Tunnel crews must cover fresh rock with concrete soon after each blast, without anyone standing under it. They need a self-propelled wet-mix concrete sprayer with an eight-axis boom and a circling nozzle, worked by one person from a safe distance. The buyer is an integrator who fits each machine out for one customer's tunnel. Whatever differs between sites must therefore come off with spanners and use standard connections.

The machine drives itself between headings where there is no mains. While it sprays, no exhaust may enter the heading. Mixer trucks fill it from behind. Accelerator comes in caged totes of 1,200 x 1,000 mm, and air and water come through DIN 3489 claw couplings. The floor is rough and wet, and rebound falls on everything.

The maker is a steel fabricator with its own machine shop. Sixty machines a year won't pay for press tools or moulds, and skilled welders are scarce.

| Need | Target or limit |
|---|---|
| Volume | 60 a year |
| Nozzle height above floor | at least 11.5 m |
| Nozzle reach from slewing axis | at least 9.5 m |
| Load at nozzle (filled hose, jet reaction) | 70 kg |
| Concrete | 12 m³/h; line pressure 55 bar |
| Mass, empty | at most 11.5 t |
| Width, driving | at most 3.0 m |
| Filling height | at most 1.6 m |
| Driving: step under one wheel, all four still carrying | 150 mm |
| Spraying: height difference under the supports | 100 mm |
| Site supply | 400 V, at most 100 A |
| Controls and lamps | 24 V |
| Safety | EN 12001, ISO 14120 |
| Factory cost | about €240,000 |

## Design

**What full reach asks of everything else**

The worst case is the boom level, fully out and square to the machine. I allow 215 kg at the end of the lance: the 70 kg from the brief and about 145 kg of spray head beyond the roll actuator. At 11 m that makes 215 x 9.81 x 11 = 23 kNm about the boom's foot. Boom, arm, lance and hoses add roughly 80 kNm, so I size for 105 kNm. These masses are estimates until the first boom is weighed.

**Diesel to drive, mains to spray**

A diesel alone would put exhaust into the heading, and a mains motor alone couldn't move the machine between headings. I fit both: a 75 kW diesel on the right and a 45 kW motor on the left, each with its own tandem pump. Either feeds both valve banks. The motor's pump is held to 42 kW, which draws 42,000 / (1.73 x 400 x 0.8) = 76 A, and the battery charger adds a few more.

**Standing still under a long boom**

Outriggers that slide out and then jack down need eight cylinders, and the cost target favours four. Vertical legs with the same stance would stand at the width limit all the time. Four like legs splayed at 28° need one cylinder each, and each foot draws in 400 x sin 28° = 188 mm as it rises. The front feet stand 2,800 mm apart and the rear feet 2,400 mm.

With the boom to the side, about 7.8 t of carrier gives 97 kNm against 77 kNm of overturning. That is a modest margin. Pressure switches on all four legs therefore decide whether the boom may leave its rest and which moves stay allowed.

For driving, the front axle hangs in trunnions and swings ±6°. The rear axle is bolted to the rails.

**Eight motions, in order**

They are slew, lift, extension, elbow, lance swing, lance slide, roll and tilt. The lance slides 2,000 mm, so the operator can spray a strip with one lever.

A one-piece boom would be 6,100 mm long. Parked to the rear, its elbow would hang 1.1 m behind the pump's outlet, with the lance beyond that. A telescope of 4,100 to 6,100 mm keeps the parked elbow above the machine.

Two 110 mm cylinders lift the boom. At 160 bar they push 304 kN on a lever of 398 mm when it lies level, which gives 121 kNm against the 105 needed. The lever falls to 292 mm at 100° of lift, which still gives 89 kNm where far less is needed.

A self-locking worm drive slews the turret with 12.8 kNm. If the machine stands 3° out of level, it needs 105 x sin 3° = 5.5 kNm.

**The telescope's short overlap**

The inner boom is a stock 180 x 260 x 8 section in S355. The outer boom is welded from 8 mm webs and 15 mm flanges, so that it leaves the same 15 mm gap for pads on all four sides.

Fully out, the pads stand 710 mm apart. The load beyond the mouth makes about 52 kNm, or some 108 MPa in the inner section (480 cm³). The pads take 74 and 88 kN. At a friction of 0.2 they drag with 32 kN, and the extension cylinder has 52 kN.

**An elbow that folds 142°**

A rotary actuator here would need about 18 kNm, some fourteen times the rating of the head's actuators. Every 100 kg at the elbow also costs the lift 6 kNm. Instead, a 110 mm cylinder on the boom's back turns the arm through a rocker and link, with 20 kNm at the worst angle.

The lance turns on a 100 mm pin of 42CrMo4. Its swing is the boom's tightest drive: about 11.7 kNm needed when the lance points up, fully out, and is swung 60°, against 11.5 at 160 bar and 14.4 at 200 bar.

**A head without sensors**

Roll and tilt use the same bought rotary actuator, rated at 1.32 kNm, so there is one spare to stock. I estimate 1.1 and 0.7 kNm of need. Neither has an encoder, so bracket and carrier are shaped to clear the lance's end at every angle.

The nozzle hangs in a gimbal, and a small motor leads it round a 4° cone. At 1.5 m from the wall, the jet draws a circle about 340 mm across, as the gimbal lies 955 mm behind the tip. The hose flexes and does not spin.

**Pumping at 55 bar**

Hose-squeezing pumps give up well below 55 bar, so I use two 150 x 700 mm pistons and a swinging S tube. Each piston pushes 5.5 N/mm² x 17,670 mm² = 97 kN. An 80 mm drive cylinder would take 193 of the 200 bar of oil for that before any friction, so the bore is 90 mm and 153 bar is enough. Port relief valves open at 180 bar, which holds a blocked line to 65 bar. The same thrust pulls on the hopper's outlet end at every stroke, so that end is 40 mm plate.

A stroke moves 12.4 L of concrete. One drive cylinder pushes while the other is drawn back, and together they take 7.5 L of oil. The motor's pump gives their valve bank 105 L/min, so a stroke lasts 4.3 s, and the switch takes 0.5 s. That makes 9.3 m³/h full, or about 7.9 at 85% filling. Agitator and dosing pump draw on the same oil, so it is less while they run.

**Sawn, cut and folded**

Frame, turret and arm are sawn hollow section and laser-cut plate, with folded sheet for covers. The S tube is the only casting and needs one pattern and one core. The pins with keeper plates are turned, hardened and ground. The turned bushes are bronze and the slide pads acetal.

Axles, slewing drive, actuators, hydraulic cylinders and oil pumps are bought. Totes, dosing pump, reels and cabinet bolt to the rear deck and hood, where the integrator can change them.

**Hoses that follow a telescope**

The concrete hose is clamped to the outer boom. Beyond that clamp, one full turn holds the length for telescope and elbow. Air and accelerator hoses follow it through round-bar eyes. The oil hoses run in a sleeve with three clamps and a loop each for lift, telescope and elbow. All loops are to be tried on the first machine.

**Building and reaching it**

The frame is welded and painted first, then legs and axles go on. The concrete pump is built aside and slid in from the rear. Power packs, turret, boom, lance and head follow, and hoods and pipes come last.

The concrete pistons lift out through the water box once a 155 mm spacer is taken from each rod. The tote must come off first.

**Verdicts**

The model that follows doesn't yet have the changes I call for under output and supply, nor the switches on legs and seat. All of these hold up its release. The brief's limits stand in brackets.

- **Nozzle height (11.5 m):** met, 2.27 + 6.10 + 4.81 = 13.2 m to the roll joint.
- **Reach (9.5 m):** met, 10.8 m; the tipping margin there rests on estimated masses and is to be tested.
- **70 kg at the nozzle:** to be tested, as the lance swing can then need more than 160 bar. If 200 bar falls short too, its cylinder must grow. The fatigue of the boom's welds has to be worked out.
- **Output (12 m³/h):** missed, at most about 7.9 m³/h. The drive cylinders' rod sides must exchange their oil, so that the pump fills only the one that pushes. That would give 12.4 m³/h, but leave no oil for agitator and dosing pump. The circuit, with its make-up and relief valves, and a larger pump have to be worked out. **55 bar:** met, at 153 of 180 bar of oil, which leaves 27 bar for friction.
- **Mass (11.5 t):** 9.7 t estimated, to be weighed.
- **Width (3.0 m):** met, about 2.7 m over the concrete pipe and a steered tyre.
- **Filling height (1.6 m):** met, 1.43 m, and 1.54 m with the legs fully down.
- **Wheel step (150 mm):** met, 2,000 x sin 6° = 209 mm.
- **Uneven support (100 mm):** met, 120 x cos 28° = 106 mm with the tyres still 50 mm clear.
- **Supply (100 A):** about 80 A in running, but the motor starts straight through one contactor and briefly draws several times that, so starting misses the 100 A limit. A frequency converter must run the motor up within its running current; it costs more and needs a cooled housing. Its place, the cooling for about 1 kW of heat and an earth leakage trip that works with it have to be worked out. **24 V:** not shown, as the one battery drawn has the usual size of a 12 V truck battery. A second in series needs a place.
- **Safety:** the grate's top lies 162 mm above the paddles and a fixed guard covers the lever; full assessment to be done.
- **Safe distance:** not shown; one person works the boom by a remote control, and the length of its lead has to be set.
- **Connections:** met, with a place for the 1,200 x 1,000 mm tote and DIN 3489 claw couplings in the rear plate.
- **Wet and rebound:** hoods, wipers and a sealed cabinet lid are drawn, but not yet tried.
- **Volume (60 a year):** to be proved in the shop; no piece needs a press tool.
- **Cost (about €240,000):** not costed; quotes and shop hours are needed before release. Cut plate, stock sections, four like legs and shared actuators serve it.

Some weak spots remain. A low boom can strike the canopy's posts, and only the slew encoder and inclinometer keep it off. A switch in the seat therefore blocks every boom move while someone sits there, and so does a break in its lead. How reliably the two sensors stop the boom is still to be calculated. The mains cable must be run out to its last layer, or a thermostat stops the motor. The concrete hose runs over its arch about 3.9 m up, which limits where the machine can drive. I must ask the buyer for the lowest clear height; if it is less, the arch must be made to unbolt.

design.py (build123d, millimetres) builds the pieces and their assembly, and ends with product, the parts list, where each made piece names the folder of its shop programs. Part 1 of 10:

FILE: design.py
"""Self-propelled wet-mix concrete sprayer for tunnels, with an eight-axis boom and a circling nozzle."""

import math
from collections import namedtuple
from functools import cache

from build123d import *


Section = namedtuple("Section", "w h wall")
Tube = namedtuple("Tube", "d wall")
Ram = namedtuple("Ram", "bore tube rod stroke closed pin base_eye rod_eye bare valve", defaults=[0, 0.33])  # bare: rod that stays out when it is closed; valve: its height in bores
Pin = namedtuple("Pin", "d span over")  # span: across the lugs; over: what stands out at the far end
Keeper = namedtuple("Keeper", "long wide t pitch screw bite")
Bush = namedtuple("Bush", "bore d long flange flange_t chamfer", defaults=[1])
Collared = namedtuple("Collared", "neck collar")  # the end of a pipe or rod that a two-bolt coupling takes
Pad = namedtuple("Pad", "long wide screw sunk tapped")  # the countersunk screws of a tail pad, and the M6 screws that hold a mouth pad
Flanged = namedtuple("Flanged", "body long pitch screw spigot shaft shaft_long")
Mount = namedtuple("Mount", "x y z across along")  # the middle of a unit's four bolts, and their pitches

CLEAR = {3: 3.2, 5: 5.5, 6: 6.6, 8: 9, 10: 11, 12: 13.5, 16: 17.5, 20: 22, 24: 26}  # ISO 273 clearance holes
WELD_GAP = 0.15  # on the diameter of a hole that a part is welded into
FOOT_T = 10  # feet of bought units
CLINCH_HOLE, GROMMET_HOLE, BIG_PORT = 8.7, 16, 36  # for an M6 clinch nut, for a grommet, and M36 x 2 after ISO 6149
OIL_BAR = 200

# Wheels and axles. The front is -y, the front axle lies at y = 0, and the legs hold the tyres 50 clear.
WHEELBASE, TRACK, AXLE_Z = 3000, 2000, 550
TYRE_D, TYRE_W, TREAD, LUGS = 1000, 340, 28, 18
RIM_D, RIM_W, RIM_FLANGE_D, RIM_WELL_D, DISC_T = 457, 280, 494, 410, 12  # 11 x 18 rim
STUDS, STUD_CIRCLE, HUB_D = 8, 275, 220  # ISO 4107 wheel mounting
STUD_LONG, STUD_PITCH, WHEEL_NUT_HIGH, WHEEL_NUT_FLANGE = 42, 1.5, 25, (45, 6)  # M20 x 1.5, with DIN 74361 H nuts
KINGPIN_X, HUB_FACE = 820, 226
STEER_ARM, STEER_ROD, STEER_TRAVEL = (80, -165), 380, 65  # the arms splay outward, so that the inner wheel turns more
STEERED = (0, -40)
TRACK_ROD = KINGPIN_X + STEER_ARM[0] - STEER_ROD
PINION_FACE, BOX_FACE, SHAFT_FLANGE_D, SHAFT_CIRCLE = 311, 140, 120, 101.5  # DIN 120 shaft flanges
AXLE_SEAT, AXLE_BOLTS, AXLE_PAD_T = (200, 270, 25), (110, 210), 28
PENDULUM, AXLE_STOP = 6, (100, 120, 25)  # the front axle swings so far each way about its pinion
TRUNNION_D, TRUNNION_YS, TRUNNION_LONG, TRUNNION_BOLTS, TRUNNION_FOOT_T = 110, (-260, 210), 70, 220, 32
PIVOT_BEAM, PIVOT_SEAT = Section(120, 80, 8), (300, 80, 20)
BOX_SEAT, BOX_BOLTS = (300, 200, 15), (240, 156)

# Frame
RAIL, RAIL_X, RAIL_LOW = Section(150, 250, 10), 425, 720
RAIL_TOP, RAIL_IN, RAIL_OUT = RAIL_LOW + RAIL.h, RAIL_X - RAIL.w / 2, RAIL_X + RAIL.w / 2
PIVOT_SEAT_Z = RAIL_LOW - PIVOT_BEAM.h - PIVOT_SEAT[2]
FRONT_Y, FRONT_T, REAR_Y, REAR_T = -750, 12, 3750, 25  # the rails' ends, and the plates on them
FACE_Y = FRONT_Y - FRONT_T
HALF_WIDTH, WING_Z, APRON_Z = 1220, 1420, 590
DECK_Z, DECK_T, PEDESTAL_T, PEDESTAL_END = 1615, 25, 12, 170
PEDESTAL_X = RAIL_OUT + PEDESTAL_T
PEDESTAL_WINDOW = (300, 200, 1400)  # wide, high, middle
FRONT_HALF = [(925, APRON_Z, 20), (980, 970, 40), (HALF_WIDTH, 1120, 20), (HALF_WIDTH, WING_Z, 10), (PEDESTAL_X, DECK_Z)]
DECK_HALF = [(300, -895, 20), (530, -770, 20), (530, 200, 20)]
DECK_HOLE, DECK_RIB_AT, DECK_RIB_HIGH, DECK_RIB_T = 380, 275, 170, 15
NOSE_X, NOSE_Y, NOSE_T = 285, -880, 6
NOSE_WINDOW, NOSE_WINDOW_Z = (420, 170), 1470
GRILLE_SLOTS, GRILLE_PITCH, GRILLE_SLOT, GRILLE_Z = 7, 70, (22, 460), 1070
HEADLAMP, INDICATOR, SOCKET, NOSE_LAMP = (1020, 1230), (700, 1270), (620, 965), (90, NOSE_WINDOW_Z)
FRONT_EYE = (600, 1130)
TYPE_PLATE, TYPE_PLATE_AT, TYPE_PLATE_SCREWS, REFLECTOR_AT = (250, 110, 3), (-700, 1440), (220, 80), (-915, 1435)
LASHING_EYE, LASHING_EYE_AT, LASHING_HOLE = (80, 120, 15), (-1040, -660), 38
GRAB_RAIL, GRAB_BEND, GRAB_X, GRAB_YS, GRAB_TOP = Tube(34, 3), 70, 490, (-500, -100), 1830
LEAD_HOLE, LAMP_SPLICE = (620, INDICATOR[1]), (300, -420, 1400)
REAR_HALF = [(990, 600, 20), (560, 1400, 30)]
AIR_INLET, WATER_INLET, BULKHEAD_LONG, AIR_VALVE_LONG = (-480, 660), (480, 660), REAR_T + 20, 110
REAR_OPENING = [(-310, 712, 15), (310, 712, 15), (310, 1060, 20), (490, 1060, 20), (490, 1250, 20), (-310, 1250, 20)]
BEARER, BEARER_X, BEARER_YS = Section(80, 80, 6), 1190, (830, WHEELBASE / 2, 2250)
PUMP_BEARER_Y = 2560
SILL, SILL_X, SILL_YS = Section(100, 100, 8), 1200, (640, 2480)
SILL_TOP = RAIL_LOW - BEARER.h
FLOOR_T, FLOOR_YS = 12, (790, 2290)
FLOOR_Z = RAIL_LOW + FLOOR_T
FLOOR_HATCHES = {1060: (400, 70), 1420: (520, 180)}  # the hoses' ways down
REAR_DECK_Z, REAR_DECK_YS = 1100, (2310, 3400)
REAR_DECK_TOP = REAR_DECK_Z + FLOOR_T
DECK_WINDOW, DECK_WINDOW_AT = (240, 300), (400, 2700)  # the hoses' way up
HATCH, HATCH_AT = (370, 280), (0, 2705)  # over the water box: it is filled through the cover, and the pistons lift out once the tote is off
HATCH_COVER_AT, HATCH_COVER_W, HATCH_T, HATCH_SCREWS, FRAME_EARTH = (96, HATCH_AT[1]), 184, 4, 320, (860, 2720)
DECK_BEARER, DECK_BEARER_YS = Section(80, REAR_DECK_Z - RAIL_TOP, 6), (2400, 3300)
LEVER_GUARD_X, LEVER_GUARD_Y, LEVER_GUARD_Z, GUARD_CHEEK_T = 374, REAR_DECK_YS[1] + 6, 1262, 6  # it shuts in the S tube's lever
LEVER_GUARD = [(LEVER_GUARD_Y, REAR_DECK_Z), (LEVER_GUARD_Y, LEVER_GUARD_Z), (REAR_Y, LEVER_GUARD_Z), (REAR_Y, 1320)]
LEVER_GUARD_SCREWS, GUARD_NIPPLE_AT = [(x, 1300) for x in (-280, 0, 280)], (3470, 1200)
HOSE_NOTCH, CLEVIS_NOTCH = [(3535, RAIL_TOP), (3535, 1020, 10), (3585, 1020, 10), (3585, RAIL_TOP)], [(REAR_Y, 1060), (3645, 1060, 10), (3645, 1195, 10), (REAR_Y, 1195)]

# Wings and mudguards, as (y, z)
WING_T, WING_END, WING_LIP, SKIRT_TOP = 4, 220, 60, 1405
WING_SLOPE = math.degrees(math.atan2(DECK_Z - WING_Z, HALF_WIDTH - PEDESTAL_X))
WING_BACK = [(690, SILL_TOP), (690, 730), (560, 1075), (WING_END, SKIRT_TOP)]
WHEEL_ARCH = [(FRONT_Y, 1120), (-470, 990, 15), (-240, 1180, 250), (10, 1240, 400), (340, 1095, 400), (640, 730, 30), (640, SILL_TOP)]
SEAM_STRAP_YS, SEAM_STRAP_LOW = (-45, -15), 1230  # over the skirt's joint at the crown of the arch
GUARD_FRONT = [(2400, SILL_TOP), (2400, 700), (2620, REAR_DECK_Z)]
GUARD_REAR = [(3380, REAR_DECK_Z), (3600, 900), (3600, 570)]
GUARD_LIP = [(3550, 570), (3550, 880, 80), (3360, 1045, 80), (2655, 1045, 80), (2455, 690, 80), (2455, SILL_TOP)]

# Legs, along the leg from the top of the foot
LEG_SPLAY, LEG_TRAVEL, LEG_SPARE = 28, 400, 120  # the spare travel reaches down into a dip
LEG, LEG_LONG, LEG_PIN_AT = Section(120, 120, 6), 1100, 100
SLEEVE, SLEEVE_FROM, SLEEVE_LONG, SLEEVE_PIN_AT = Section(140, 140, 8), 570, 1050, 1560
FRONT_FOOT_X, REAR_FOOT_X, FOOT = 1400, 1200, (190, 160, 15)
LEG_RAM = Ram(63, 75, 40, LEG_TRAVEL + LEG_SPARE + 10, 1055, 25, 120, 104, valve=0.2)

# Hoods
HOOD_T, HOOD_X, HOOD_IN, HOOD_TOP, HOOD_FLANGE = 3, 1200, 400, 1730, 45
ENGINE_HOOD_YS, MOTOR_HOOD_YS = FLOOR_YS, (1330, FLOOR_YS[1])
HOOD_BOLT_INSET = 150
HOOD_LIP = 50  # along the front edge of the engine hood's roof
DOOR, DOOR_Z, DOOR_LAP, DOOR_YS = (700, 1000), 1185, 35, (1220, 1810)
DOOR_SCREWS = (DOOR[0] - DOOR_LAP, DOOR[1] - DOOR_LAP)
DOOR_GRIPS, DOOR_GRIP = [(-210, 230), (-210, 100)], (190, 26)
DOOR_PULL_Z, DOOR_PULL, DOOR_KNOBS = 410, (90, 26), [(-250, -95), (250, -95)]
LOUVRE, LOUVRE_AT, SLATS, SLAT_W, SLAT_LEAN, SLAT_INSET = (590, 390), (1925, 1440), 6, 44, 35, 10
LOW_VENT, LOW_VENT_ZS = (560, 22), (1170, 1120)
HAND_HOLE, HAND_HOLE_AT = (150, 95), (2000, 975)
HOOD_SLOT, HOOD_SLOT_PITCH, HOOD_SLOTS, HOOD_END_INSET = (255, 30), (265, 40), (2, 21), 5  # behind cooler and motor fan
COOLER, COOLER_DUCT, COOLER_SEAL_W, COOLER_SEAL_T = (570, 100, 890), 10, 20, 10  # the grille squeezes the seal by 3
COOLER_Z = FOOT_T + COOLER[2] / 2
HOSE_WINDOW, HOSE_WINDOW_AT = (450, 360), (255, 1180)  # in the inner walls, from the hood's front
COWL, COWL_YS = [(-930, HOOD_TOP), (-930, 1880), (-1160, 1880), (-1160, HOOD_TOP)], (1120, 1420)  # the engine's air intake
INTAKE_D = 160
EXHAUST_AT, EXHAUST_D = (160, 200), 60  # from the engine's middle
PUMP_NOTCH_W, PUMP_NOTCH_TOP = 130, 1040  # the end of the motor's pump stands through the hood's end, behind the driver's floor

# Driver's canopy and place, boom rest
POST, POST_XS, POST_YS, POST_TOP = Section(80, 80, 5), (400, 1150), (150, 1270), 2680
ROOF_T, VISOR, GUSSET, GUSSET_T = 4, 170, 150, 8
DRIVER_FLOOR, DRIVER_T = [(576, 1035), (840, 1035), (840, 1250), (1225, 1250), (1225, FLOOR_Z)], 10
DRIVER_XS = (RAIL_OUT, 1100)
CONSOLE = [(352, 1286.6), (352, 1620), (100, 1620), (100, 1548)]
CONSOLE_XS = (760, 1060)
REST, REST_X, REST_Y, REST_TOP = Section(70, 70, 5), 310, 1560, 2100
PARK_LIFT, REST_SHOE = 4.5, (100, 270, 12)  # slewed to the rear and raised so far, the boom stands on the rest with its shoe

# Units under the covers
ENGINE = Mount(-845, 1720, FLOOR_Z, 620, 560)
RADIATOR = Mount(-845, 2215, FLOOR_Z, 630, 60)
MOTOR, MOTOR_FOOT_T, MOTOR_D, MOTOR_LONG = Mount(845, 1855, FLOOR_Z, 356, 311), 28, 445, 705  # IEC 60072 frame 225M, for M16
OIL_TANK = Mount(0, 495, RAIL_TOP, 800, 440)
BOOM_VALVES = Mount(0, 920, RAIL_TOP, 600, 100)
CARRIER_VALVES = Mount(0, 1200, RAIL_TOP, 600, 100)
BATTERY = Mount(0, 1720, RAIL_TOP, 560, 120)
BRAKE_VALVE = Mount(130, 1575, RAIL_TOP, 120, 50)
SENSOR_BOX = Mount(-130, 1575, RAIL_TOP, 190, 50)
SENSOR_SOCKETS, SENSOR_PITCH, SENSOR_SOCKET_Z = 7, 20, 62
FUEL_TANK = Mount(0, 2070, RAIL_TOP, 620, 300)
SEAT = Mount(800, 1035, DRIVER_FLOOR[2][1] + DRIVER_T, 520, 260)
COLUMN = Mount(860, 225, CONSOLE[1][1], 150, 150)
DOSING_PUMP = Mount(1000, 2500, REAR_DECK_TOP, 300, 240)
CABINET = Mount(1030, 3050, REAR_DECK_TOP, 160, 640)
CRANK_Z, BELL_Y, MOTOR_AXIS_Z, MOTOR_FACE_Y = 270, -430, 225, -305
PUMP_BOLTS, PUMP_SPIGOT, PUMP_FLANGE_T = 181, 127, 20  # SAE C two-bolt flange
ENGINE_OUTLET, ENGINE_INLET, COOLER_INLET, COOLER_OUTLET = Vector(-130, 220, 800), Vector(100, 380, 220), Vector(-130, -85, 860), Vector(-200, -115, 50)  # the ends of the coolant's stubs
COOLANT_STUB_D, COOLANT_HOSE_D, COOLER_CAP_X, COOLER_CAP_D = 35, 45, 200, 60
TANK, TANK_T, TANK_BASE_T, TANK_LID_T = (680, 530, 615), 4, 6, 20
TANK_PORTS, SUCTION_STUB, SUCTION_STUB_LONG, SUCTION_HOSE_D = [(-270, 95), (270, 95)], Tube(76, 3), 70, 90  # from the middle of the rear wall's foot
FILLER_AT, FILTER_AT, FILTER_BOWL, FILTER_CIRCLE = (240, -180), (-150, -150), (100, 500), 150
TANK_COVER_AT, TANK_COVER_D, TANK_COVER_T, TANK_COVER_CIRCLE, TANK_OPENING = (110, 50), 290, 10, 255, 220
BAFFLE_HIGH, BAFFLE_GAP, TANK_DRAIN_AT = 450, 120, (0, 100)
DRAIN_BOSS, DRAIN_BOSS_LONG = Tube(40, 10), 15  # for an M20 x 1.5 plug, DIN 910

# Tote and reels
TOTE = Mount(-600, 2855, REAR_DECK_TOP, 900, 1050)
TOTE_SIZE, CAGE_BAR = (1200, 1000, 950), 16
REEL_Y, REEL_Z, REEL_D, REEL_RING = 3000, REAR_DECK_TOP + 870, 870, Tube(30, 2.5)
REEL_XS, STAND_XS, STAND_T, STAND_FOOT = (274, 686), (190, 770), 12, 90
STAND_HALF = [(370, -870), (370, -780), (330, -30, 30), (175, -30, 30), (110, 80, 30)]  # from the reel's axis
STAND_BOLTS = [(x, REEL_Y + y) for x in (STAND_XS[0] + 60, STAND_XS[1] - 60) for y in (-230, 230)]
REEL_DISC_D, REEL_DISC_T, DRUM = 520, 4, Tube(324, 6)
DRUM_HOLE, GLAND_LONG = (BIG_PORT, 120), 40  # for the cable's gland, DIN 89280
THERMOSTAT_AT, THERMOSTAT_LONG = 206, 30  # flush in the drum, under the middle of the innermost layer
REEL_BAR_D, CABLE_BORE, CABLE_SLOT, CABLE_SLOT_AT, ROTOR_BORE = 70, 44, (90, 34), 150, 38  # the cable's way through the shaft to the slip ring
CABLE_BORE_DEEP, DRILL_POINT = CABLE_SLOT_AT + CABLE_SLOT[0] / 2 + 5, 118
GUIDE, GUIDE_BEND, GUIDE_Z, GUIDE_FROM_Y, GUIDE_END = Tube(60, 3), 200, 1700, 3470, (1130, 4050, 1455)  # leads the cable past the hopper
GUIDE_POST_X, GUIDE_POST_LOW, GUIDE_MOUTH_D, GUIDE_MOUTH_LONG = 760, 800, 84, 35
SPOKES, SPOKE, SPOKE_FROM, RING_ARC = 6, (30, 6), 200, 359.8  # a ring's gap is welded shut
AXLE_BAR_D, SOCKET_DEEP, SET_SCREW_AT, FLAT_FROM, CROSS_HOLE_AT = 50, 55, 22, 20, 44  # the reel's and the agitator's shafts
HOSE_REEL = Mount(555, 2165, HOOD_TOP, 260, 200)

# Cabinet and valve driver boards, on the back wall from the middle of its foot
CABINET_SIZE, CABINET_T, CABINET_LIP, CABINET_BASE_T = (580, 580, 220), 3, 30, 6
BOARD, BOARD_SCREWS, STANDOFF = (160, 100, 1.6), [(x, y) for x in (-75, 0, 75) for y in (-45, 45)], 10
COIL_TERMINAL, SUPPLY_TERMINAL, BUS_TERMINAL = (0, -34), (-55, 40), (55, 40)
BOARDS_AT = [(x, y) for y in (330, 480) for x in (-175, -10)]
MODULES_AT, MODULE_SCREWS = [*[(x, 140) for x in (150, -20, -105, -200)], (108, 400), (200, 400)], 150  # controller, safety relay, contactor, main breaker, fuses, charger
CABINET_EARTH, LID_EARTH = (-150, 44), (-200, -240)
LID_SCREW_AT, LID_SEAL, LID_SEAL_T, LID_GAP = CABINET_SIZE[0] / 2 - 18, (565, 522), 4, 3.2
LID_SCREWS = [*[(s * LID_SCREW_AT, y) for s in (-1, 1) for y in (-240, 0, 240)], (0, -LID_SCREW_AT), (0, LID_SCREW_AT)]
BREAKER_DEEP, ISOLATOR_AT, ISOLATOR_SCREWS, ISOLATOR_HOLE = 82, (-200, -149), 44, 12
CABINET_ENTRY, CABINET_ENTRY_AT, ENTRY_SCREWS, ENTRY_T = (220, 150), (160, 120), (245, 120), 8  # up the front wall and across it
ENTRIES = [(d, 70 + 22 * (k // 2), 150 + 30 * (k % 2)) for k, d in enumerate((8, 8, 8, 6, 6, 6, 6, 8, 10, 8, 6, 6, 12, 12, 12, 12, 8, 6))]  # each cable's size and place
ENTRIES += [(6, 260, 165)]  # from the reel's thermostat
MAINS_ENTRIES = [(28, 165, 65), (28, 105, 103)]

# Concrete pump, from the middle between the ports on the hopper wall's inner face
PUMP_Z, HOPPER_WALL_T, HOPPER_LONG, HOPPER_T, HOPPER_END_T = 850, 25, 535, 10, 40  # the end carries the line's thrust at every stroke
PORT_D, PORT_X, S_SWING = 150, 105, 30
S_RADIUS = PORT_X / math.sin(math.radians(S_SWING))
S_AXIS_Z = S_RADIUS * math.cos(math.radians(S_SWING))
HOPPER_RIM = 560
HOPPER_WALL_HALF = [(250, -215, 30), (410, -110, 30), (525, 200, 30), (525, HOPPER_RIM + HOPPER_T, 10)]
HOPPER_HALF = [(205, -185), (450, 180), (450, HOPPER_RIM), (520, HOPPER_RIM)]
DUMP_D, DUMP, DUMP_BOLTS, DUMP_RING_T, DUMP_FLAP_T, DUMP_SEAL_T, DUMP_GAP = 160, (320, 220), 250, 20, 10, 5, 4  # the wash-out in the keel
HOPPER_BOLTS = [(s * x, z) for s in (-1, 1) for x, z in ((380, -60), (420, 50), (490, 445))]
COVER_Z, COVER_D, COVER_T, COVER_CIRCLE, COVER_OPENING = 80, 570, 25, 530, 490
COVER_BOLTS, COVER_GASKET_T, DOWEL_D, DOWEL_LONG = 16, 1, 10, 40
COVER_HOLE_DEEP, HOPPER_END_HALF = 24, [(235, -215, 30), (470, 160, 30), (470, 500, 20), (525, 545, 10), (525, HOPPER_RIM + HOPPER_T, 10)]  # the end's ears back the rim
WEAR_PLATE, WEAR_SCREWS = (430, 230, 20), (370, 170)
BARREL, BARREL_LONG, SEAT_PLATE = Tube(170, 10), 896, (420, 210, 10)
TIE_ROD_X, TIE_ROD_Z, TIE_ROD_LONG, TIE_SLEEVE = 235, 80, 1290, Tube(38, 8)  # four rods round each cylinder carry its thrust past the water box
TIE_RODS = [(x, z) for x in (-TIE_ROD_X, 0, TIE_ROD_X) for z in (-TIE_ROD_Z, TIE_ROD_Z)]
WATER_BOX_LONG, WATER_WALL_T, WATER_ZS, WATER_X, WATER_T = 260, 40, (-130, 110), 210, 8
PUMP_STROKE, PISTON_LONG, DRIVE_BOLTS, DRIVE_FLANGE_T = 700, 90, 110, 25
PUMP_RAM = Ram(90, 105, 50, PUMP_STROKE, 875, 0, 0, 0)
DRIVE_ROD_OUT, SPACER_LONG, STEM_LONG, ROD_END = 110, 155, 85, Collared(40, PUMP_RAM.rod)  # without its spacer a piston is drawn back into the water box
WATER_DRAIN_X = 150
WEAR_RING_D, WEAR_RING_LONG, THRUST_RING_T, THRUST_SQUEEZE, S_SEAT_D = 190, 40, 15, 2, 210
S_TUBE, S_FROM, S_LONG, S_SPIGOT, S_DRAFT = Tube(170, 12), 95, 440, 8, 1.2
S_SOCKET = (S_TUBE.d + WELD_GAP) / 2
JOURNAL_D, JOURNAL_LONG, OUTLET_D, OUTLET_LONG, OUTLET_GREASE_Z, OUTLET_STUB_LONG = 150, 145, 125, 100, 35, 45
JOURNAL_PLAY, JOURNAL_COLLAR = 0.2, 20  # journal and shaft are welded to the S tube in a jig, and then ground on one axis; hard chrome fills half of the play
OUTLET_HOUSING_D, OUTLET_SPIGOT_D, OUTLET_SEAT_Z, OUTLET_WIPER_D = 220, 210, -9, 180  # z runs from the cover's outer face
CUP_D, CUP_LONG, CUP_Z, CUP_PLAY = 175, 15, 55, 0.3  # the pressure cup
S_SHAFT_D, S_COLLAR_D, S_HEX, S_ARM_T, S_HUB_D, LEVER_RADIUS = 80, 100, 65, 25, 110, 130
LEVER_WASHER_T, THRUST_WASHER_T, SHAFT_RING_Z, GASKET_T = 25, 10, -48, 2
LEVER_BOLT, WEAR_SHIMS, WEAR_SHIM_BORE = (24, 65), 2, 24.3
SHAFT_HOUSING_D, SHAFT_HOUSING_ZS, SHAFT_GREASE_Z, WIPER_D, WIPER_LONG = 130, (-55, 22), -39, 110, 16
RING_RAMP_ANGLE, RING_RAMP_LONG, RING_RAMP_ROUND = 20, 3, 2  # the O-ring's way into the shaft bush, after ISO 3601-2
GREASE_GROOVE_D, GREASE_GROOVE_W = 81.6, 6  # in the shaft bush
S_THROW = round(2 * LEVER_RADIUS * math.sin(math.radians(S_SWING)))
S_RAM, S_RAM_X = Ram(60, 70, 30, S_THROW, 325, 25, 60, 60), 390  # at either end of its stroke the wear ring stands on a port
CLEVIS_LUG, CLEVIS_T, CLEVIS_GAP, CLEVIS_BLOCK_XS, CLEVIS_BLOCK_W, CLEVIS_PAD = [(-32, 36, 28), (80, 36, 5)], 10, 62, (32, 72), 60, (130, 90, THRUST_WASHER_T - SHAFT_HOUSING_ZS[0] - HOPPER_WALL_T)
CLEVIS_SPAN = CLEVIS_GAP + 2 * CLEVIS_T
AGITATOR_AT, PADDLE, PADDLE_XS, MOTOR_PAD = (HOPPER_LONG / 2, 260), (90, 130, 20), (-320, -235, 235, 320), (150, 120, 20)
GRATE_T, GRATE_SLOT, GRATE_PITCH, GRATE_SLOTS, GRATE_BOLTS = 10, (35, 230), (50, 250), (17, 2), (1000, 440)  # its top lies over 150 above the paddles, after EN 12001
SWITCH_D, SWITCH_LONG, SWITCH_GAP, SWITCH_NUT = 12, 50, 2, (17, 4)  # inductive switches, M12 x 1

# Concrete line, DN 65
PIPE, PIPE_BEND, PIPE_X = Tube(76, 5.5), 160, -1290
SIDE_PIPE_ENDS = ((PIPE_X, 3500, 990), (PIPE_X, 130, 1454))
BIG_PIPE, BIG_BEND, BEND_LEAD, BEND_ANGLES, REDUCER_LONG = Tube(139, 7), 190, 35, (90, 45), 1000  # DN 125 from the outlet to the reducer
FRONT_PIPE_END, WING_CLAMP_AT = (-690, -610), 170
PIPE_END, BIG_END = Collared(PIPE.d, 89), Collared(BIG_PIPE.d, 148)
PIPE_COLLAR_LONG, COUPLING_LONG, COUPLING_EAR, HOSE_END_LONG = 16, 60, 15, 110
CLAMP_YS, CLAMP, CLAMP_BOLTS, CLAMP_PAD_T = (2800, 192), (150, 45, 55), 115, 15

# Slewing drive and turret. In the turret's frame x is the way the boom works and -y the side with the mast.
SLEW_Y, SLEW, AHEAD = -350, -45, -90
SLEW_HOUSING_D, SLEW_RING_D, SLEW_RACE_D, SLEW_BORE, SLEW_HIGH, SLEW_RATIO = 780, 720, 560, 430, 110, 90
RING_BOLTS, INNER_CIRCLE, OUTER_CIRCLE, RACE_HIGH = 24, 490, 660, 95
WORM_AT, WORM_D, WORM_HALF = (392, 58), 80, 250
TURRET_Z, TURRET_D, TURRET_T, TURRET_HOLE = DECK_Z + DECK_T + SLEW_HIGH, 740, 25, (-60, 200)
TURRET_TOP = TURRET_Z + TURRET_T
RACE_ACCESS_D, RACE_ACCESS_TURN = 50, 70  # slewing brings each race bolt under these holes
FOOT_PIN_AT, LIFT_BASE_AT = (-100, 2270), (270, 1900)
CHEEK_Y, CHEEK_T = 150, 25
CHEEK = [(-300, TURRET_TOP), (315, TURRET_TOP), (375, 1975, 60), (70, 2130, 150), (30, 2400, 110), (-225, 2400, 110)]
CENTRE_LUG = [(130, TURRET_TOP), (305, TURRET_TOP), (355, 1970, 60), (190, 1970, 60)]
TURRET_WEB_X, TURRET_WEB_HIGH, TURRET_WEB_T = -250, 260, 15
TURRET_GUSSET = [(0, 0), (130, 0), (130, 25), (20, 300), (0, 300)]
TURRET_GUSSETS = [(-165, -1), (165, -1), (-165, 1), (0, 1), (165, 1)]  # x and side
MAST, MAST_X, MAST_Y, MAST_TOP = Section(140, 80, 10), -80, -215, 3070
STAY, STAY_X, DROP_X, CROSS_BAR_Z = Section(60, 60, 5), 100, 400, 2490
LAMP_BAR_XS, WORK_LAMP_XS, LAMP_BOSS_T = (-150, 430), (30, 270), 12
ARCH, ARCH_BEND, ARCH_XS, ARCH_APEX = Tube(48, 4), 100, (-90, 390), (140, 3960)

# Boom: x along it, z toward its back
LIFT, BOOM_LONG, BOOM_SHORTEST, BOOM_TRAVEL = 100, 4315, 4100, 2000
BOOM_TAIL, BOOM_MOUTH, BOOM_T, FLANGE_T, WELD_STEP = -130, 3150, 8, 15, 7
INNER_BOOM, INNER_BOOM_XS = Section(180, 260, 8), (-3860, -390)
PAD_T, PAD_GAP, PAD_SINK, PAD_INSET = 14, 15, 4, 85  # the pads are skimmed to suit each pair of tubes
BOOM_PAD = Pad(170, 140, 8, [(x, y) for x in (-50, 50) for y in (-30, 30)], [(x, y) for x in (-50, 0, 50) for y in (-40, 40)])
LANCE_PAD = Pad(150, 80, 6, [(-45, 0), (45, 0)], [(-45, 0), (45, 0)])
WEB_Y, FLANGE_Z = INNER_BOOM.w / 2 + PAD_GAP, INNER_BOOM.h / 2 + PAD_GAP
BOOM_SKIN, WEB_HIGH = FLANGE_Z + FLANGE_T, 2 * (FLANGE_Z + FLANGE_T + WELD_STEP)
PAD_STOP, PAD_STOP_SCREWS = (30, BOOM_PAD.wide, 12), [(0, y) for y in (-45, 0, 45)]  # steel bars take the drag on the loaded mouth pads
MOUTH_PAD_X, PAD_STOP_PITCH = BOOM_MOUTH - PAD_STOP[0] - PAD_INSET, BOOM_PAD.long + PAD_STOP[0]
COLLAR_T, COLLAR_RIM, COLLAR_GAP = 12, 35, 190
BOOM_SWITCH_AT, INCLINOMETER_AT = (280, 95), (480, 0)
LIFT_ROD_AT, LIFT_RAM_Y, SADDLE_T = (1750, -260), 81, 12
SADDLE = [(1420, 110, 30), (1500, -200, 60), (1700, -360, 80), (2540, -170, 40), (2200, 110, 30)]
SADDLE_RIB, SADDLE_RIB_XS = [(-80, 0), (100, 0), (100, 25, 10), (-55, 25, 10)], (2060, 2170)
LIFT_LUG = [(1560, -BOOM_SKIN), (1690, -335, 70), (1810, -335, 70), (2000, -BOOM_SKIN)]
LIFT_RAM = Ram(110, 130, 60, 815, 1375, 50, 134, 60, 180)
BOOM_RAM, BOOM_RAM_XS = Ram(90, 105, 63, BOOM_TRAVEL, 3130, 50, 204, 160), (170, -800)  # from the foot pin and the elbow pin

# Elbow linkage, from the elbow pin along the boom
ELBOW = 142
HEAD_Y, HEAD_T = INNER_BOOM.w / 2, 15
HORN_TOP, HORN_COVER_XS, HORN_COVER_T, DOUBLER_T = 455, (-1530, -1080), 8, 10  # the horns anchor the elbow cylinder
HORN_BROW = [(-715, 195, 70), (-750, 315, 30), (-950, 358, 150)]  # clear of the rod's eye and the link when the elbow is straight
HORN_THROAT = (-930, 180, 40)  # clear of the boom's mouth when the boom is drawn in
HEAD_CHEEK = [(110, 100, 90), (-200, 130), *HORN_BROW, (-1050, HORN_TOP, 60), (-1790, HORN_TOP, 90), (-1790, 250, 80), HORN_THROAT, (HORN_THROAT[0], -110), (-300, -150, 150), (110, -100, 90)]
HORN_DOUBLER = [(-450, 70, 20), (-450, 150, 20), *HORN_BROW, (-1040, 430, 30), (-1450, 330, 15), (-1450, 290, 15), (-1100, 200, 60), HORN_THROAT, (HORN_THROAT[0], 70)]
ROCKER_AT, LINK_AT, ELBOW_ROD_AT, ELBOW_BASE_AT = (-320, -60), (200, 450), (20, 250), (-1700, 340)
ROCKER_Y, ROCKER_T = HEAD_Y + HEAD_T + DOUBLER_T + 5, 20
ROCKER = [(-310, -175, 75), (110, 220, 200), (310, 460, 70), (170, 570, 70), (-60, 470, 120), (-130, 250, 200), (-430, -60, 75)]
LINK_W = 110
ELBOW_RAM = Ram(110, 130, 56, 696, 1036, 50, 178, 2 * ROCKER_Y - 2)

# Elbow arm, cradle and lance, from the elbow pin along the lance
CRANK_AT, ARM_Y, ARM_T, ARM_TOP = (-350, 300), 70, 10, 310
BELLY = [(130, -51), (590, 120), (820, 120), (930, ARM_TOP)]
ARM_TAIL = [(-272, ARM_TOP), (-285, 380, 60), (-440, 380, 80), (-440, 225, 70), (-220, 185, 150), (-80, -129, 95)]
SWING_X, SWING_LEVER, SWING_BASE_AT, SWING_RANGE = 700, 230, (-160, 115), 60
ARM_COVER = [(-271, -90), (945, -90), (945, 90), (80, 90, 60), (-50, 185, 30), (-271, 185, 10)]
KING_D, KING_FILLET, KING_HUB_D, KING_HOUSING_D, KING_ZS, KING_CAP_T, KING_CIRCLE = 100, 8, 160, 138, (100, 400), 15, 60
KING_LONG, KING_MIDDLE, NIPPLE_WINDOW = KING_ZS[1] - KING_ZS[0], sum(KING_ZS) / 2, 26
SWING_RAM = Ram(100, 115, 45, 404, 658, 40, 70, 70)
SWING_LUG, SWING_LUG_T, SWING_SEAT_T, SWING_BLOCK_XS, SWING_BLOCK_W = [(-50, 55, 45), (103, 55, 5)], 15, 25, (45, 95), 100
SWING_GAP = SWING_RAM.base_eye + 2
SWING_Z = ARM_TOP + ARM_T + SWING_SEAT_T + SWING_GAP / 2
CRADLE_Z, CRADLE_T, SOLE, SOLE_X = SWING_Z + SWING_GAP / 2 + SWING_LUG_T, 25, (520, 270, 15), 740
CRADLE = [(480, -135, 20), (1000, -135, 20), (1000, 135, 20), (880, 135, 40), (815, 285, 20), (670, 285, 55), (570, 135, 40), (480, 135, 20)]
CRADLE_BOLTS = [(x, y) for x in (520, 880, 960) for y in (-108, 108)]
LANCE, LANCE_XS = Section(160, 200, 5), (-1280, 2420)
INNER_LANCE, INNER_LANCE_XS, LANCE_TRAVEL = Section(120, 160, 6), (-380, 2510), 2000
SOLE_RISE, SOLE_LAP, SOLE_WEB_T, SOLE_WEB_LONG = 70, 50, 8, 500  # the box that stands the lance on its sole
SOLE_TOP = CRADLE_Z + CRADLE_T + SOLE[2]
LANCE_Z = SOLE_TOP + SOLE_RISE + LANCE.h / 2
LANCE_RAM, LANCE_RAM_XS = Ram(63, 75, 45, LANCE_TRAVEL, 3080, 25, 146, 104), (-620, 2460)
LINE_LUG_XS, LINE_DROP, LINE_PITCH = (-1200, -450, 1800, 2050), 15, 36
LINE_GUARD, LINE_GUARD_XS = (130, 95), (2060, 2205)
HOSE_HORN = [(0, -100), (15, -100), (265, -108, 10), (255, -132, 10), (175, -135, 40), (125, -185, 60), (95, -260, 30), (0, -230, 20)]  # from the inner lance's end
HOSE_HORN_TIES = [(55, -200), (110, -140)]
HANGER_X, HANGER_DROP, HANGER_LONG, STRAP = 1710, 50, 415, (60, 15)

# Hoses on the boom: clamps fix them, and they run free through eyes of round bar
CONCRETE_HOSE_D, OIL_SLEEVE_D = 85, 70
EYE_D, EYE_BAR, EYE_REACH, STALK_W = 200, 24, 155, 50  # the reach: from the wall to the eye's middle
TURRET_EYE_X = 200  # it slews past the canopy's post
HEAD_EYE_AT, AIR_EYE_AT, HEAD_EYE_Y = (-1250, 300), (-1050, 390), -HEAD_Y - HEAD_T - DOUBLER_T - EYE_REACH  # behind the rocker's sweep
HOSE_CLAMP_AT, HOSE_BRACKET_ROOT = (1850, 280), 115
BOOM_CLAMP_AT, HORN_CLAMP_X, LANCE_CLAMP_X, LANCE_CLAMP_DROP = (1250, 60), -1450, 1235, 260  # the oil sleeve's clamps; the second lies behind the lance's tail

# Spray head
END_FLANGE, ACTUATOR_BOLTS, ACTUATOR_FLANGE_T = (200, 200, 15), 160, 20
ACTUATOR_D, ACTUATOR_BORE, ACTUATOR_LONG, OUTPUT_D, OUTPUT_CIRCLE = 170, 130, 285, 140, 110
TILT_AT, TILT, BRACKET_T = (280, 173, -240), 30, 15  # the tilt actuator's seat, from the roll actuator's output: at any tilt the carrier rolls past that actuator's valve and hoses
CARRIER = [(-135, 165, 70), (165, 205, 60), (275, 105, 40), (245, -85, 30), (-5, -95, 60), (-15, -295, 30), (-135, -295, 30)]
GIMBAL_AT, GIMBAL, GIMBAL_T, NOZZLE_COLLAR = (-85, -110, -175), (162, 162), 25, (130, 100)
GIMBAL_LUG, LUG_SPOT_FACE, SHOULDER_D, SHOULDER_LONG = (60, 140, 15), (25, 0.5), 12, 20
GIMBAL_BUSH, GIMBAL_GAP, V_RING_LONG = Bush(SHOULDER_D, 14, 15, 20, 1), 1.4, 4.5  # the bush's flange lies in the gap
GIMBAL_WINDOW = (NOZZLE_COLLAR[0] + 2 * GIMBAL_GAP, 124)
BALL_REACH, BALL_RISE, CONE = 260, 30, 4  # the eccentric's ball from the gimbal, and the cone's half angle
THROW, BALL_Z = BALL_REACH * math.sin(math.radians(CONE)), BALL_REACH * math.cos(math.radians(CONE))
ECCENTRIC_D, ECCENTRIC_T, ECCENTRIC_SOCKET, ECCENTRIC_Z, ECCENTRIC_GAP = 66, 48, 40, BALL_Z + 14, 22  # the gap: to the motor's flange
CRANK_PIN_D, CRANK_PIN_LONG, CRANK_FILLET, ECCENTRIC_SCREW_AT = 20.02, 22, 3, 36
MOTOR_PLATE, MOTOR_SEAT_Z = (120, 185, 15), ECCENTRIC_Z + ECCENTRIC_T + ECCENTRIC_GAP
NOZZLE_ARM_T, NOZZLE_ARM_W, BALL_SEAT_D, BALL_SEAT_BORE = 12, 100, 35, 34.96
NOZZLE_XS = (-200, 560)
MIXER_D, MIXER_LONG, MIXER_BORE, MIXER_FLOOR, MIXER_PORT_AT, MIXER_CIRCLE = 130, 140, 90, 25, 75, 110
MIXER_NECK = 86  # so that the inner O-ring passes the ports untouched
PORT_THREAD, PORT_PITCH, PORT_FLAT, PORT_FLAT_LONG = 24, 1.5, 61, 50  # check valves of air and accelerator, on milled flats
PORT_SEAL = (32, 24.7, 2)  # bonded seal for M24
INJECTOR_LONG, INJECTOR_WAIST, JETS, JET_D, O_RING_ZS = 100, 78, 6, 12, (12, 88)
TIP_LONG, TIP_DS, TIP_OUTLET, TIP_FLANGE_T, TIP_RING_T = 270, (78, 52), 40, 16, 8

# Pins (H8/f7), keeper plates after DIN 15058, bushes and their tubes
PIN_PLAY, HEX_PLAY, SLOT_CORNER = 0.06, 0.12, 0.5
SHIM_T, SHIM_DS = 1.5, {25: 35, 50: 62}  # DIN 988 rings, picked to suit each tube, centre a rod eye in it
PRESS = 0.09  # a bush's bore is turned that much over, and closes as it is pressed in
KEEPER, SMALL_KEEPER = Keeper(110, 35, 10, 70, 10, 8), Keeper(60, 20, 6, 36, 6, 4)
KEEPER_PAD_T, SMALL_KEEPER_PAD_T = 12, 8  # where a wall is too thin to tap
FOOT_PIN, LIFT_BASE_PIN = Pin(70, 2 * (CHEEK_Y + CHEEK_T), -0.5), Pin(50, 2 * (CHEEK_Y + CHEEK_T), 3)
LIFT_ROD_PIN, BOOM_RAM_PIN = Pin(50, 2 * (WEB_Y + BOOM_T + SADDLE_T), 3), Pin(50, 2 * (WEB_Y + BOOM_T) + KEEPER_PAD_T, 3)
HEAD_PIN, ROCKER_PIN = Pin(50, 2 * (HEAD_Y + HEAD_T), 3), Pin(50, 2 * (ROCKER_Y + ROCKER_T), 22)  # the rockers have keepers on both sides
SLEEVE_PIN, TUBE_PIN, LANCE_PIN = Pin(25, SLEEVE.h, -0.5), Pin(25, LEG.h, 3), Pin(25, LANCE.w + SMALL_KEEPER_PAD_T, 3)
CLEVIS_PIN = Pin(25, CLEVIS_SPAN, -0.5)
SWING_PIN, CRADLE_PIN = Pin(SWING_RAM.pin, SWING_LUG_T + SWING_GAP + SWING_SEAT_T, -1), Pin(SWING_RAM.pin, CRADLE_T + SWING_GAP + 2 * SWING_LUG_T, 1)
FOOT_BUSH, LINK_BUSH, KING_BUSH = Bush(70, 85, 70, 110, 7), Bush(50, 60, 50, 75, 6), Bush(KING_D, 112, 70, 138, 8, KING_FILLET)
SHAFT_BUSH, OUTLET_BUSH = Bush(S_SHAFT_D, 95, 60, 106, 6), Bush(JOURNAL_D, 170, 60, 180, 5)
FOOT_TUBE_D, FOOT_TUBE_LONG = 120, 2 * (CHEEK_Y - 1 - FOOT_BUSH.flange_t)
PIVOT_TUBE_D, ARM_TUBE_LONG, ROCKER_TUBE_LONG = 80, 2 * (HEAD_Y - 1 - LINK_BUSH.flange_t), 2 * (ROCKER_Y - 1 - LINK_BUSH.flange_t)

# Two-bolt flanged units: the large ones have the SAE A flange
ORBITAL, ENCODER = Flanged(84, 170, 106, 12, 82.5, 25, 60), Flanged(60, 90, 80, 8, 50, 16, 38)
SMALL_ORBITAL, STUB_BEARING = ORBITAL._replace(long=130), ORBITAL._replace(long=50)
SLIP_RING = Flanged(200, 260, 240, 12, ORBITAL.spigot, 50, 60)
UNIT_FLANGE_T, SHAFT_FLAT, CROSS_PIN_D, SET_SCREW_D = 16, 2.5, 10, 8
KEY_W, KEY_TOP, KEYWAY_TOP = 5, 10, 10.3  # DIN 6885 key on a 16 shaft
SPLINES, SPLINE_ROOT, SPLINE_W = 6, 21, 5  # ISO 14 spline on the slew motor's 25 shaft
PLUG_D, PLUG_AT = 30, (-1450, -3350)  # the end of the remote control's lead


# ---------------------------------------------------------------- places


def aim(at, way, x=None):
    """A place at a point, with its z along way."""
    return Location(Plane(at, x_dir=x, z_dir=way))


def side(y):
    """For a plate drawn in (x, z): it lies from y toward -y."""
    return Location(Plane.XZ.offset(-y))


def cross(x):
    """For a plate drawn in (y, z): it lies from x toward +x."""
    return Location(Plane.YZ.offset(x))


def pair(inner, t):
    """Two plates t thick, with their inner faces at y = -inner and +inner."""
    return [side(-inner), side(inner + t)]


def xz(point, y=0):
    return (point[0], y, point[1])


def along_x(x, y=0, z=0):
    return aim((x, y, z), X, Y)


def along_y(x, y, z):
    return aim((x, y, z), Y, X)


def grid(across, along, at=(0, 0)):
    return [(at[0] + i * across / 2, at[1] + k * along / 2) for i in (-1, 1) for k in (-1, 1)]


def circle(d, count, at=(0, 0)):
    turns = [math.tau * (k + 0.5) / count for k in range(count)]
    return [(at[0] + d / 2 * math.cos(a), at[1] + d / 2 * math.sin(a)) for a in turns]


def two(pitch):
    return [(-pitch / 2, 0), (pitch / 2, 0)]


def both(half):
    """An outline from its right half."""
    return [*half, *[(-p[0], *p[1:]) for p in reversed(half)]]


def on(frame, points, z=0):
    return [frame * Pos(*p, z) for p in points]


def seat_of(mount):
    return Pos(mount.x, mount.y, mount.z)


def holes_of(*mounts):
    return [p for m in mounts for p in grid(m.across, m.along, m[:2])]


def bolts_of(*mounts, t=FOOT_T):
    return [Pos(*p, m.z + t) for m in mounts for p in holes_of(m)]


def spot(frame, *point):
    return tuple((frame * Pos(*point)).position)


def way(frame, direction):
    return tuple((frame * Pos(direction)).position - frame.position)


def slope(a, b):
    return math.degrees(math.atan2(b[1] - a[1], b[0] - a[0]))


def ram_between(frame, base, eye, roll=0):
    """The places of a cylinder's barrel and rod, pinned at two points in the frame's (x, z)."""
    lean = Rot(0, -slope(base, eye), 0) * Rot(roll, 0, 0)
    return frame * Pos(xz(base)) * lean, frame * Pos(xz(eye)) * lean


def keeper_of(d):
    return KEEPER if d > 25 else SMALL_KEEPER


def keeper_reach(d):
    """From a pin's axis to the middle of its keeper."""
    return d / 2 - keeper_of(d).bite + keeper_of(d).wide / 2


def keeper_screws(d):
    return [(keeper_reach(d), s * keeper_of(d).pitch / 2) for s in (-1, 1)]


def pin_place(frame, point, pin, turn, far=False):
    """A pin along the frame's y. Its origin lies on the face that carries the keeper, and its x points to the keeper."""
    return frame * side(0) * Pos(*point) * Rot(0, 0, turn) * Rot(180 * far, 0, 0) * Pos(0, 0, pin.span / 2)

def round_about(frame, x, section, gap=0):
    """Four places round a hollow section that lies along x, looking outward."""
    return [frame * Pos(x, 0, 0) * Rot(90 * k, 0, 0) * Pos(0, 0, (section.w if k % 2 else section.h) / 2 + gap) for k in range(4)]


def steered(kingpin, off):
    """The places of a knuckle and its track rod, with the steering rod off centre toward them."""
    end = (STEER_ROD - KINGPIN_X + off, STEER_ARM[1])
    arm, reach = math.hypot(*STEER_ARM), math.hypot(*end)
    angle = slope((0, 0), end) + math.degrees(math.acos((arm**2 + reach**2 - TRACK_ROD**2) / (2 * arm * reach)))
    joint = spot(Rot(0, 0, angle), arm, 0, 0)
    return kingpin * Rot(0, 0, angle - slope((0, 0), STEER_ARM)), kingpin * Pos(joint) * Rot(0, 0, slope(end, joint))


def on_flat(frame, z, unit):
    return frame * along_y(0, unit.shaft / 2 - SHAFT_FLAT, z)


def hood_bolts(ys):
    return (ys[0] + HOOD_BOLT_INSET, ys[1] - HOOD_BOLT_INSET)


def on_side_pipe(y):
    rear, front = map(Vector, SIDE_PIPE_ENDS)
    return rear + (front - rear) * ((y - rear.Y) / (front.Y - rear.Y))


def over_wing(start, ahead):
    """Where a line stands so far over the right wing that a clamp on two pads takes it."""
    above = (Vector(start) - Vector(-HALF_WIDTH, 0, WING_Z)).dot(WING_UP)
    return Vector(start) + ahead * ((CLAMP[2] + 2 * CLAMP_PAD_T - above) / ahead.dot(WING_UP))


def wing_top(x):
    return WING_Z + (HALF_WIDTH - abs(x)) * math.tan(math.radians(WING_SLOPE))


def bend_end(angle):
    """The far face of a DN 125 bend that starts along z and turns toward x."""
    return Pos(BIG_BEND, 0, BEND_LEAD) * Rot(0, angle, 0) * Pos(-BIG_BEND, 0, BEND_LEAD)


def swivelled(joint, angle):
    """A bend that starts toward -x, turned in its coupling until it aims at the side pipe's axis: its place, and the point aimed at."""
    knee = joint.position.X - BEND_LEAD - BIG_BEND * math.tan(math.radians(angle / 2))
    centre, reach = Vector(PIPE_X, joint.position.Y, joint.position.Z), (knee - PIPE_X) * math.tan(math.radians(angle))
    nearest = on_side_pipe(0) + PIPE_WAY * (centre - on_side_pipe(0)).dot(PIPE_WAY)
    corner = nearest + PIPE_WAY * math.sqrt(reach**2 - (centre - nearest).length ** 2)
    return aim(joint.position, -X, corner - centre), corner


def coupling_pitch(end):
    return end.collar + 53


def on_shoe(x, z):
    """A point of the rest shoe, in the boom's (x, z)."""
    return spot(SHOE, x, 0, z)[::2]


X, Y, Z = Vector(1, 0, 0), Vector(0, 1, 0), Vector(0, 0, 1)
FLIP, ABOUT = Rot(180, 0, 0), Rot(0, 0, 180)
AXLES = [Pos(0, 0, AXLE_Z), Pos(0, WHEELBASE, AXLE_Z) * ABOUT]
STEERING_RODS = [axle * Pos(off, STEER_ARM[1], 0) for axle, off in zip(AXLES, STEERED)]
KNUCKLES, TRACK_RODS = zip(*[steered(axle * Rot(0, 90 - 90 * s, 0) * Pos(KINGPIN_X, 0, 0), s * off) for axle, off in zip(AXLES, STEERED) for s in (-1, 1)])
WHEELS = [k * cross(TRACK / 2 - KINGPIN_X) for k in KNUCKLES]
GEARBOX = Pos(0, WHEELBASE / 2, AXLE_Z)
TRUNNIONS = [AXLES[0] * Pos(0, y, 0) for y in TRUNNION_YS]
PROP_SHAFTS, PROP_LONG = [axle * along_y(0, PINION_FACE, 0) for axle in AXLES], WHEELBASE / 2 - PINION_FACE - BOX_FACE
LEGS = [Pos(0, y, 0) * turn * Pos(s * x, 0, FOOT[2]) * Rot(0, -s * LEG_SPLAY, 0) for x, y, turn in ((FRONT_FOOT_X, FRONT_Y + SLEEVE.h / 2, ABOUT), (REAR_FOOT_X, REAR_Y - SLEEVE.h / 2, Rot())) for s in (1, -1)]
LEG_TUBES = [leg * turn for leg, turn in zip(LEGS, (Rot(), ABOUT) * 2)]
LEG_RAMS = [ram_between(leg, (0, SLEEVE_PIN_AT), (0, LEG_PIN_AT), 180) for leg in LEG_TUBES]
DOORS = [cross(-HOOD_X) * Pos(DOOR_YS[0], DOOR_Z) * Rot(0, 180, 0), cross(HOOD_X) * Pos(DOOR_YS[1], DOOR_Z)]
HOOD_BOLT_XS = (HOOD_X + HOOD_FLANGE - 18, HOOD_IN - HOOD_FLANGE + 22)
ENGINE_PUMP = seat_of(ENGINE) * side(BELL_Y) * Pos(0, CRANK_Z)
MOTOR_PUMP = seat_of(MOTOR) * side(MOTOR_FACE_Y) * Pos(0, MOTOR_AXIS_Z)
TANK_FOOT = seat_of(OIL_TANK) * Pos(0, 0, TANK_BASE_T)
TANK_LID = TANK_FOOT * Pos(0, 0, TANK[2] + TANK_LID_T)
COOLER_BACK = seat_of(RADIATOR) * along_y(0, COOLER[1] / 2, COOLER_Z)
PANEL = seat_of(CABINET) * Pos(0, 0, CABINET_BASE_T) * cross(-CABINET_SIZE[2] / 2)
BOARDS = on(PANEL, BOARDS_AT, CABINET_T + STANDOFF)
MODULES = on(PANEL, MODULES_AT, CABINET_T)
LID_FRAME = PANEL * Pos(0, CABINET_SIZE[1] / 2, CABINET_SIZE[2])
LID = LID_FRAME * Pos(0, 0, LID_GAP)
ENTRY = PANEL * cross(-CABINET_SIZE[0] / 2)
PANEL_SCREWS = [p for at in MODULES_AT for p in grid(0, MODULE_SCREWS, at)[:2]]
EARTHS = [PANEL * Pos(*CABINET_EARTH, CABINET_T), LID * Pos(*LID_EARTH) * FLIP, Pos(*FRAME_EARTH, REAR_DECK_TOP)]
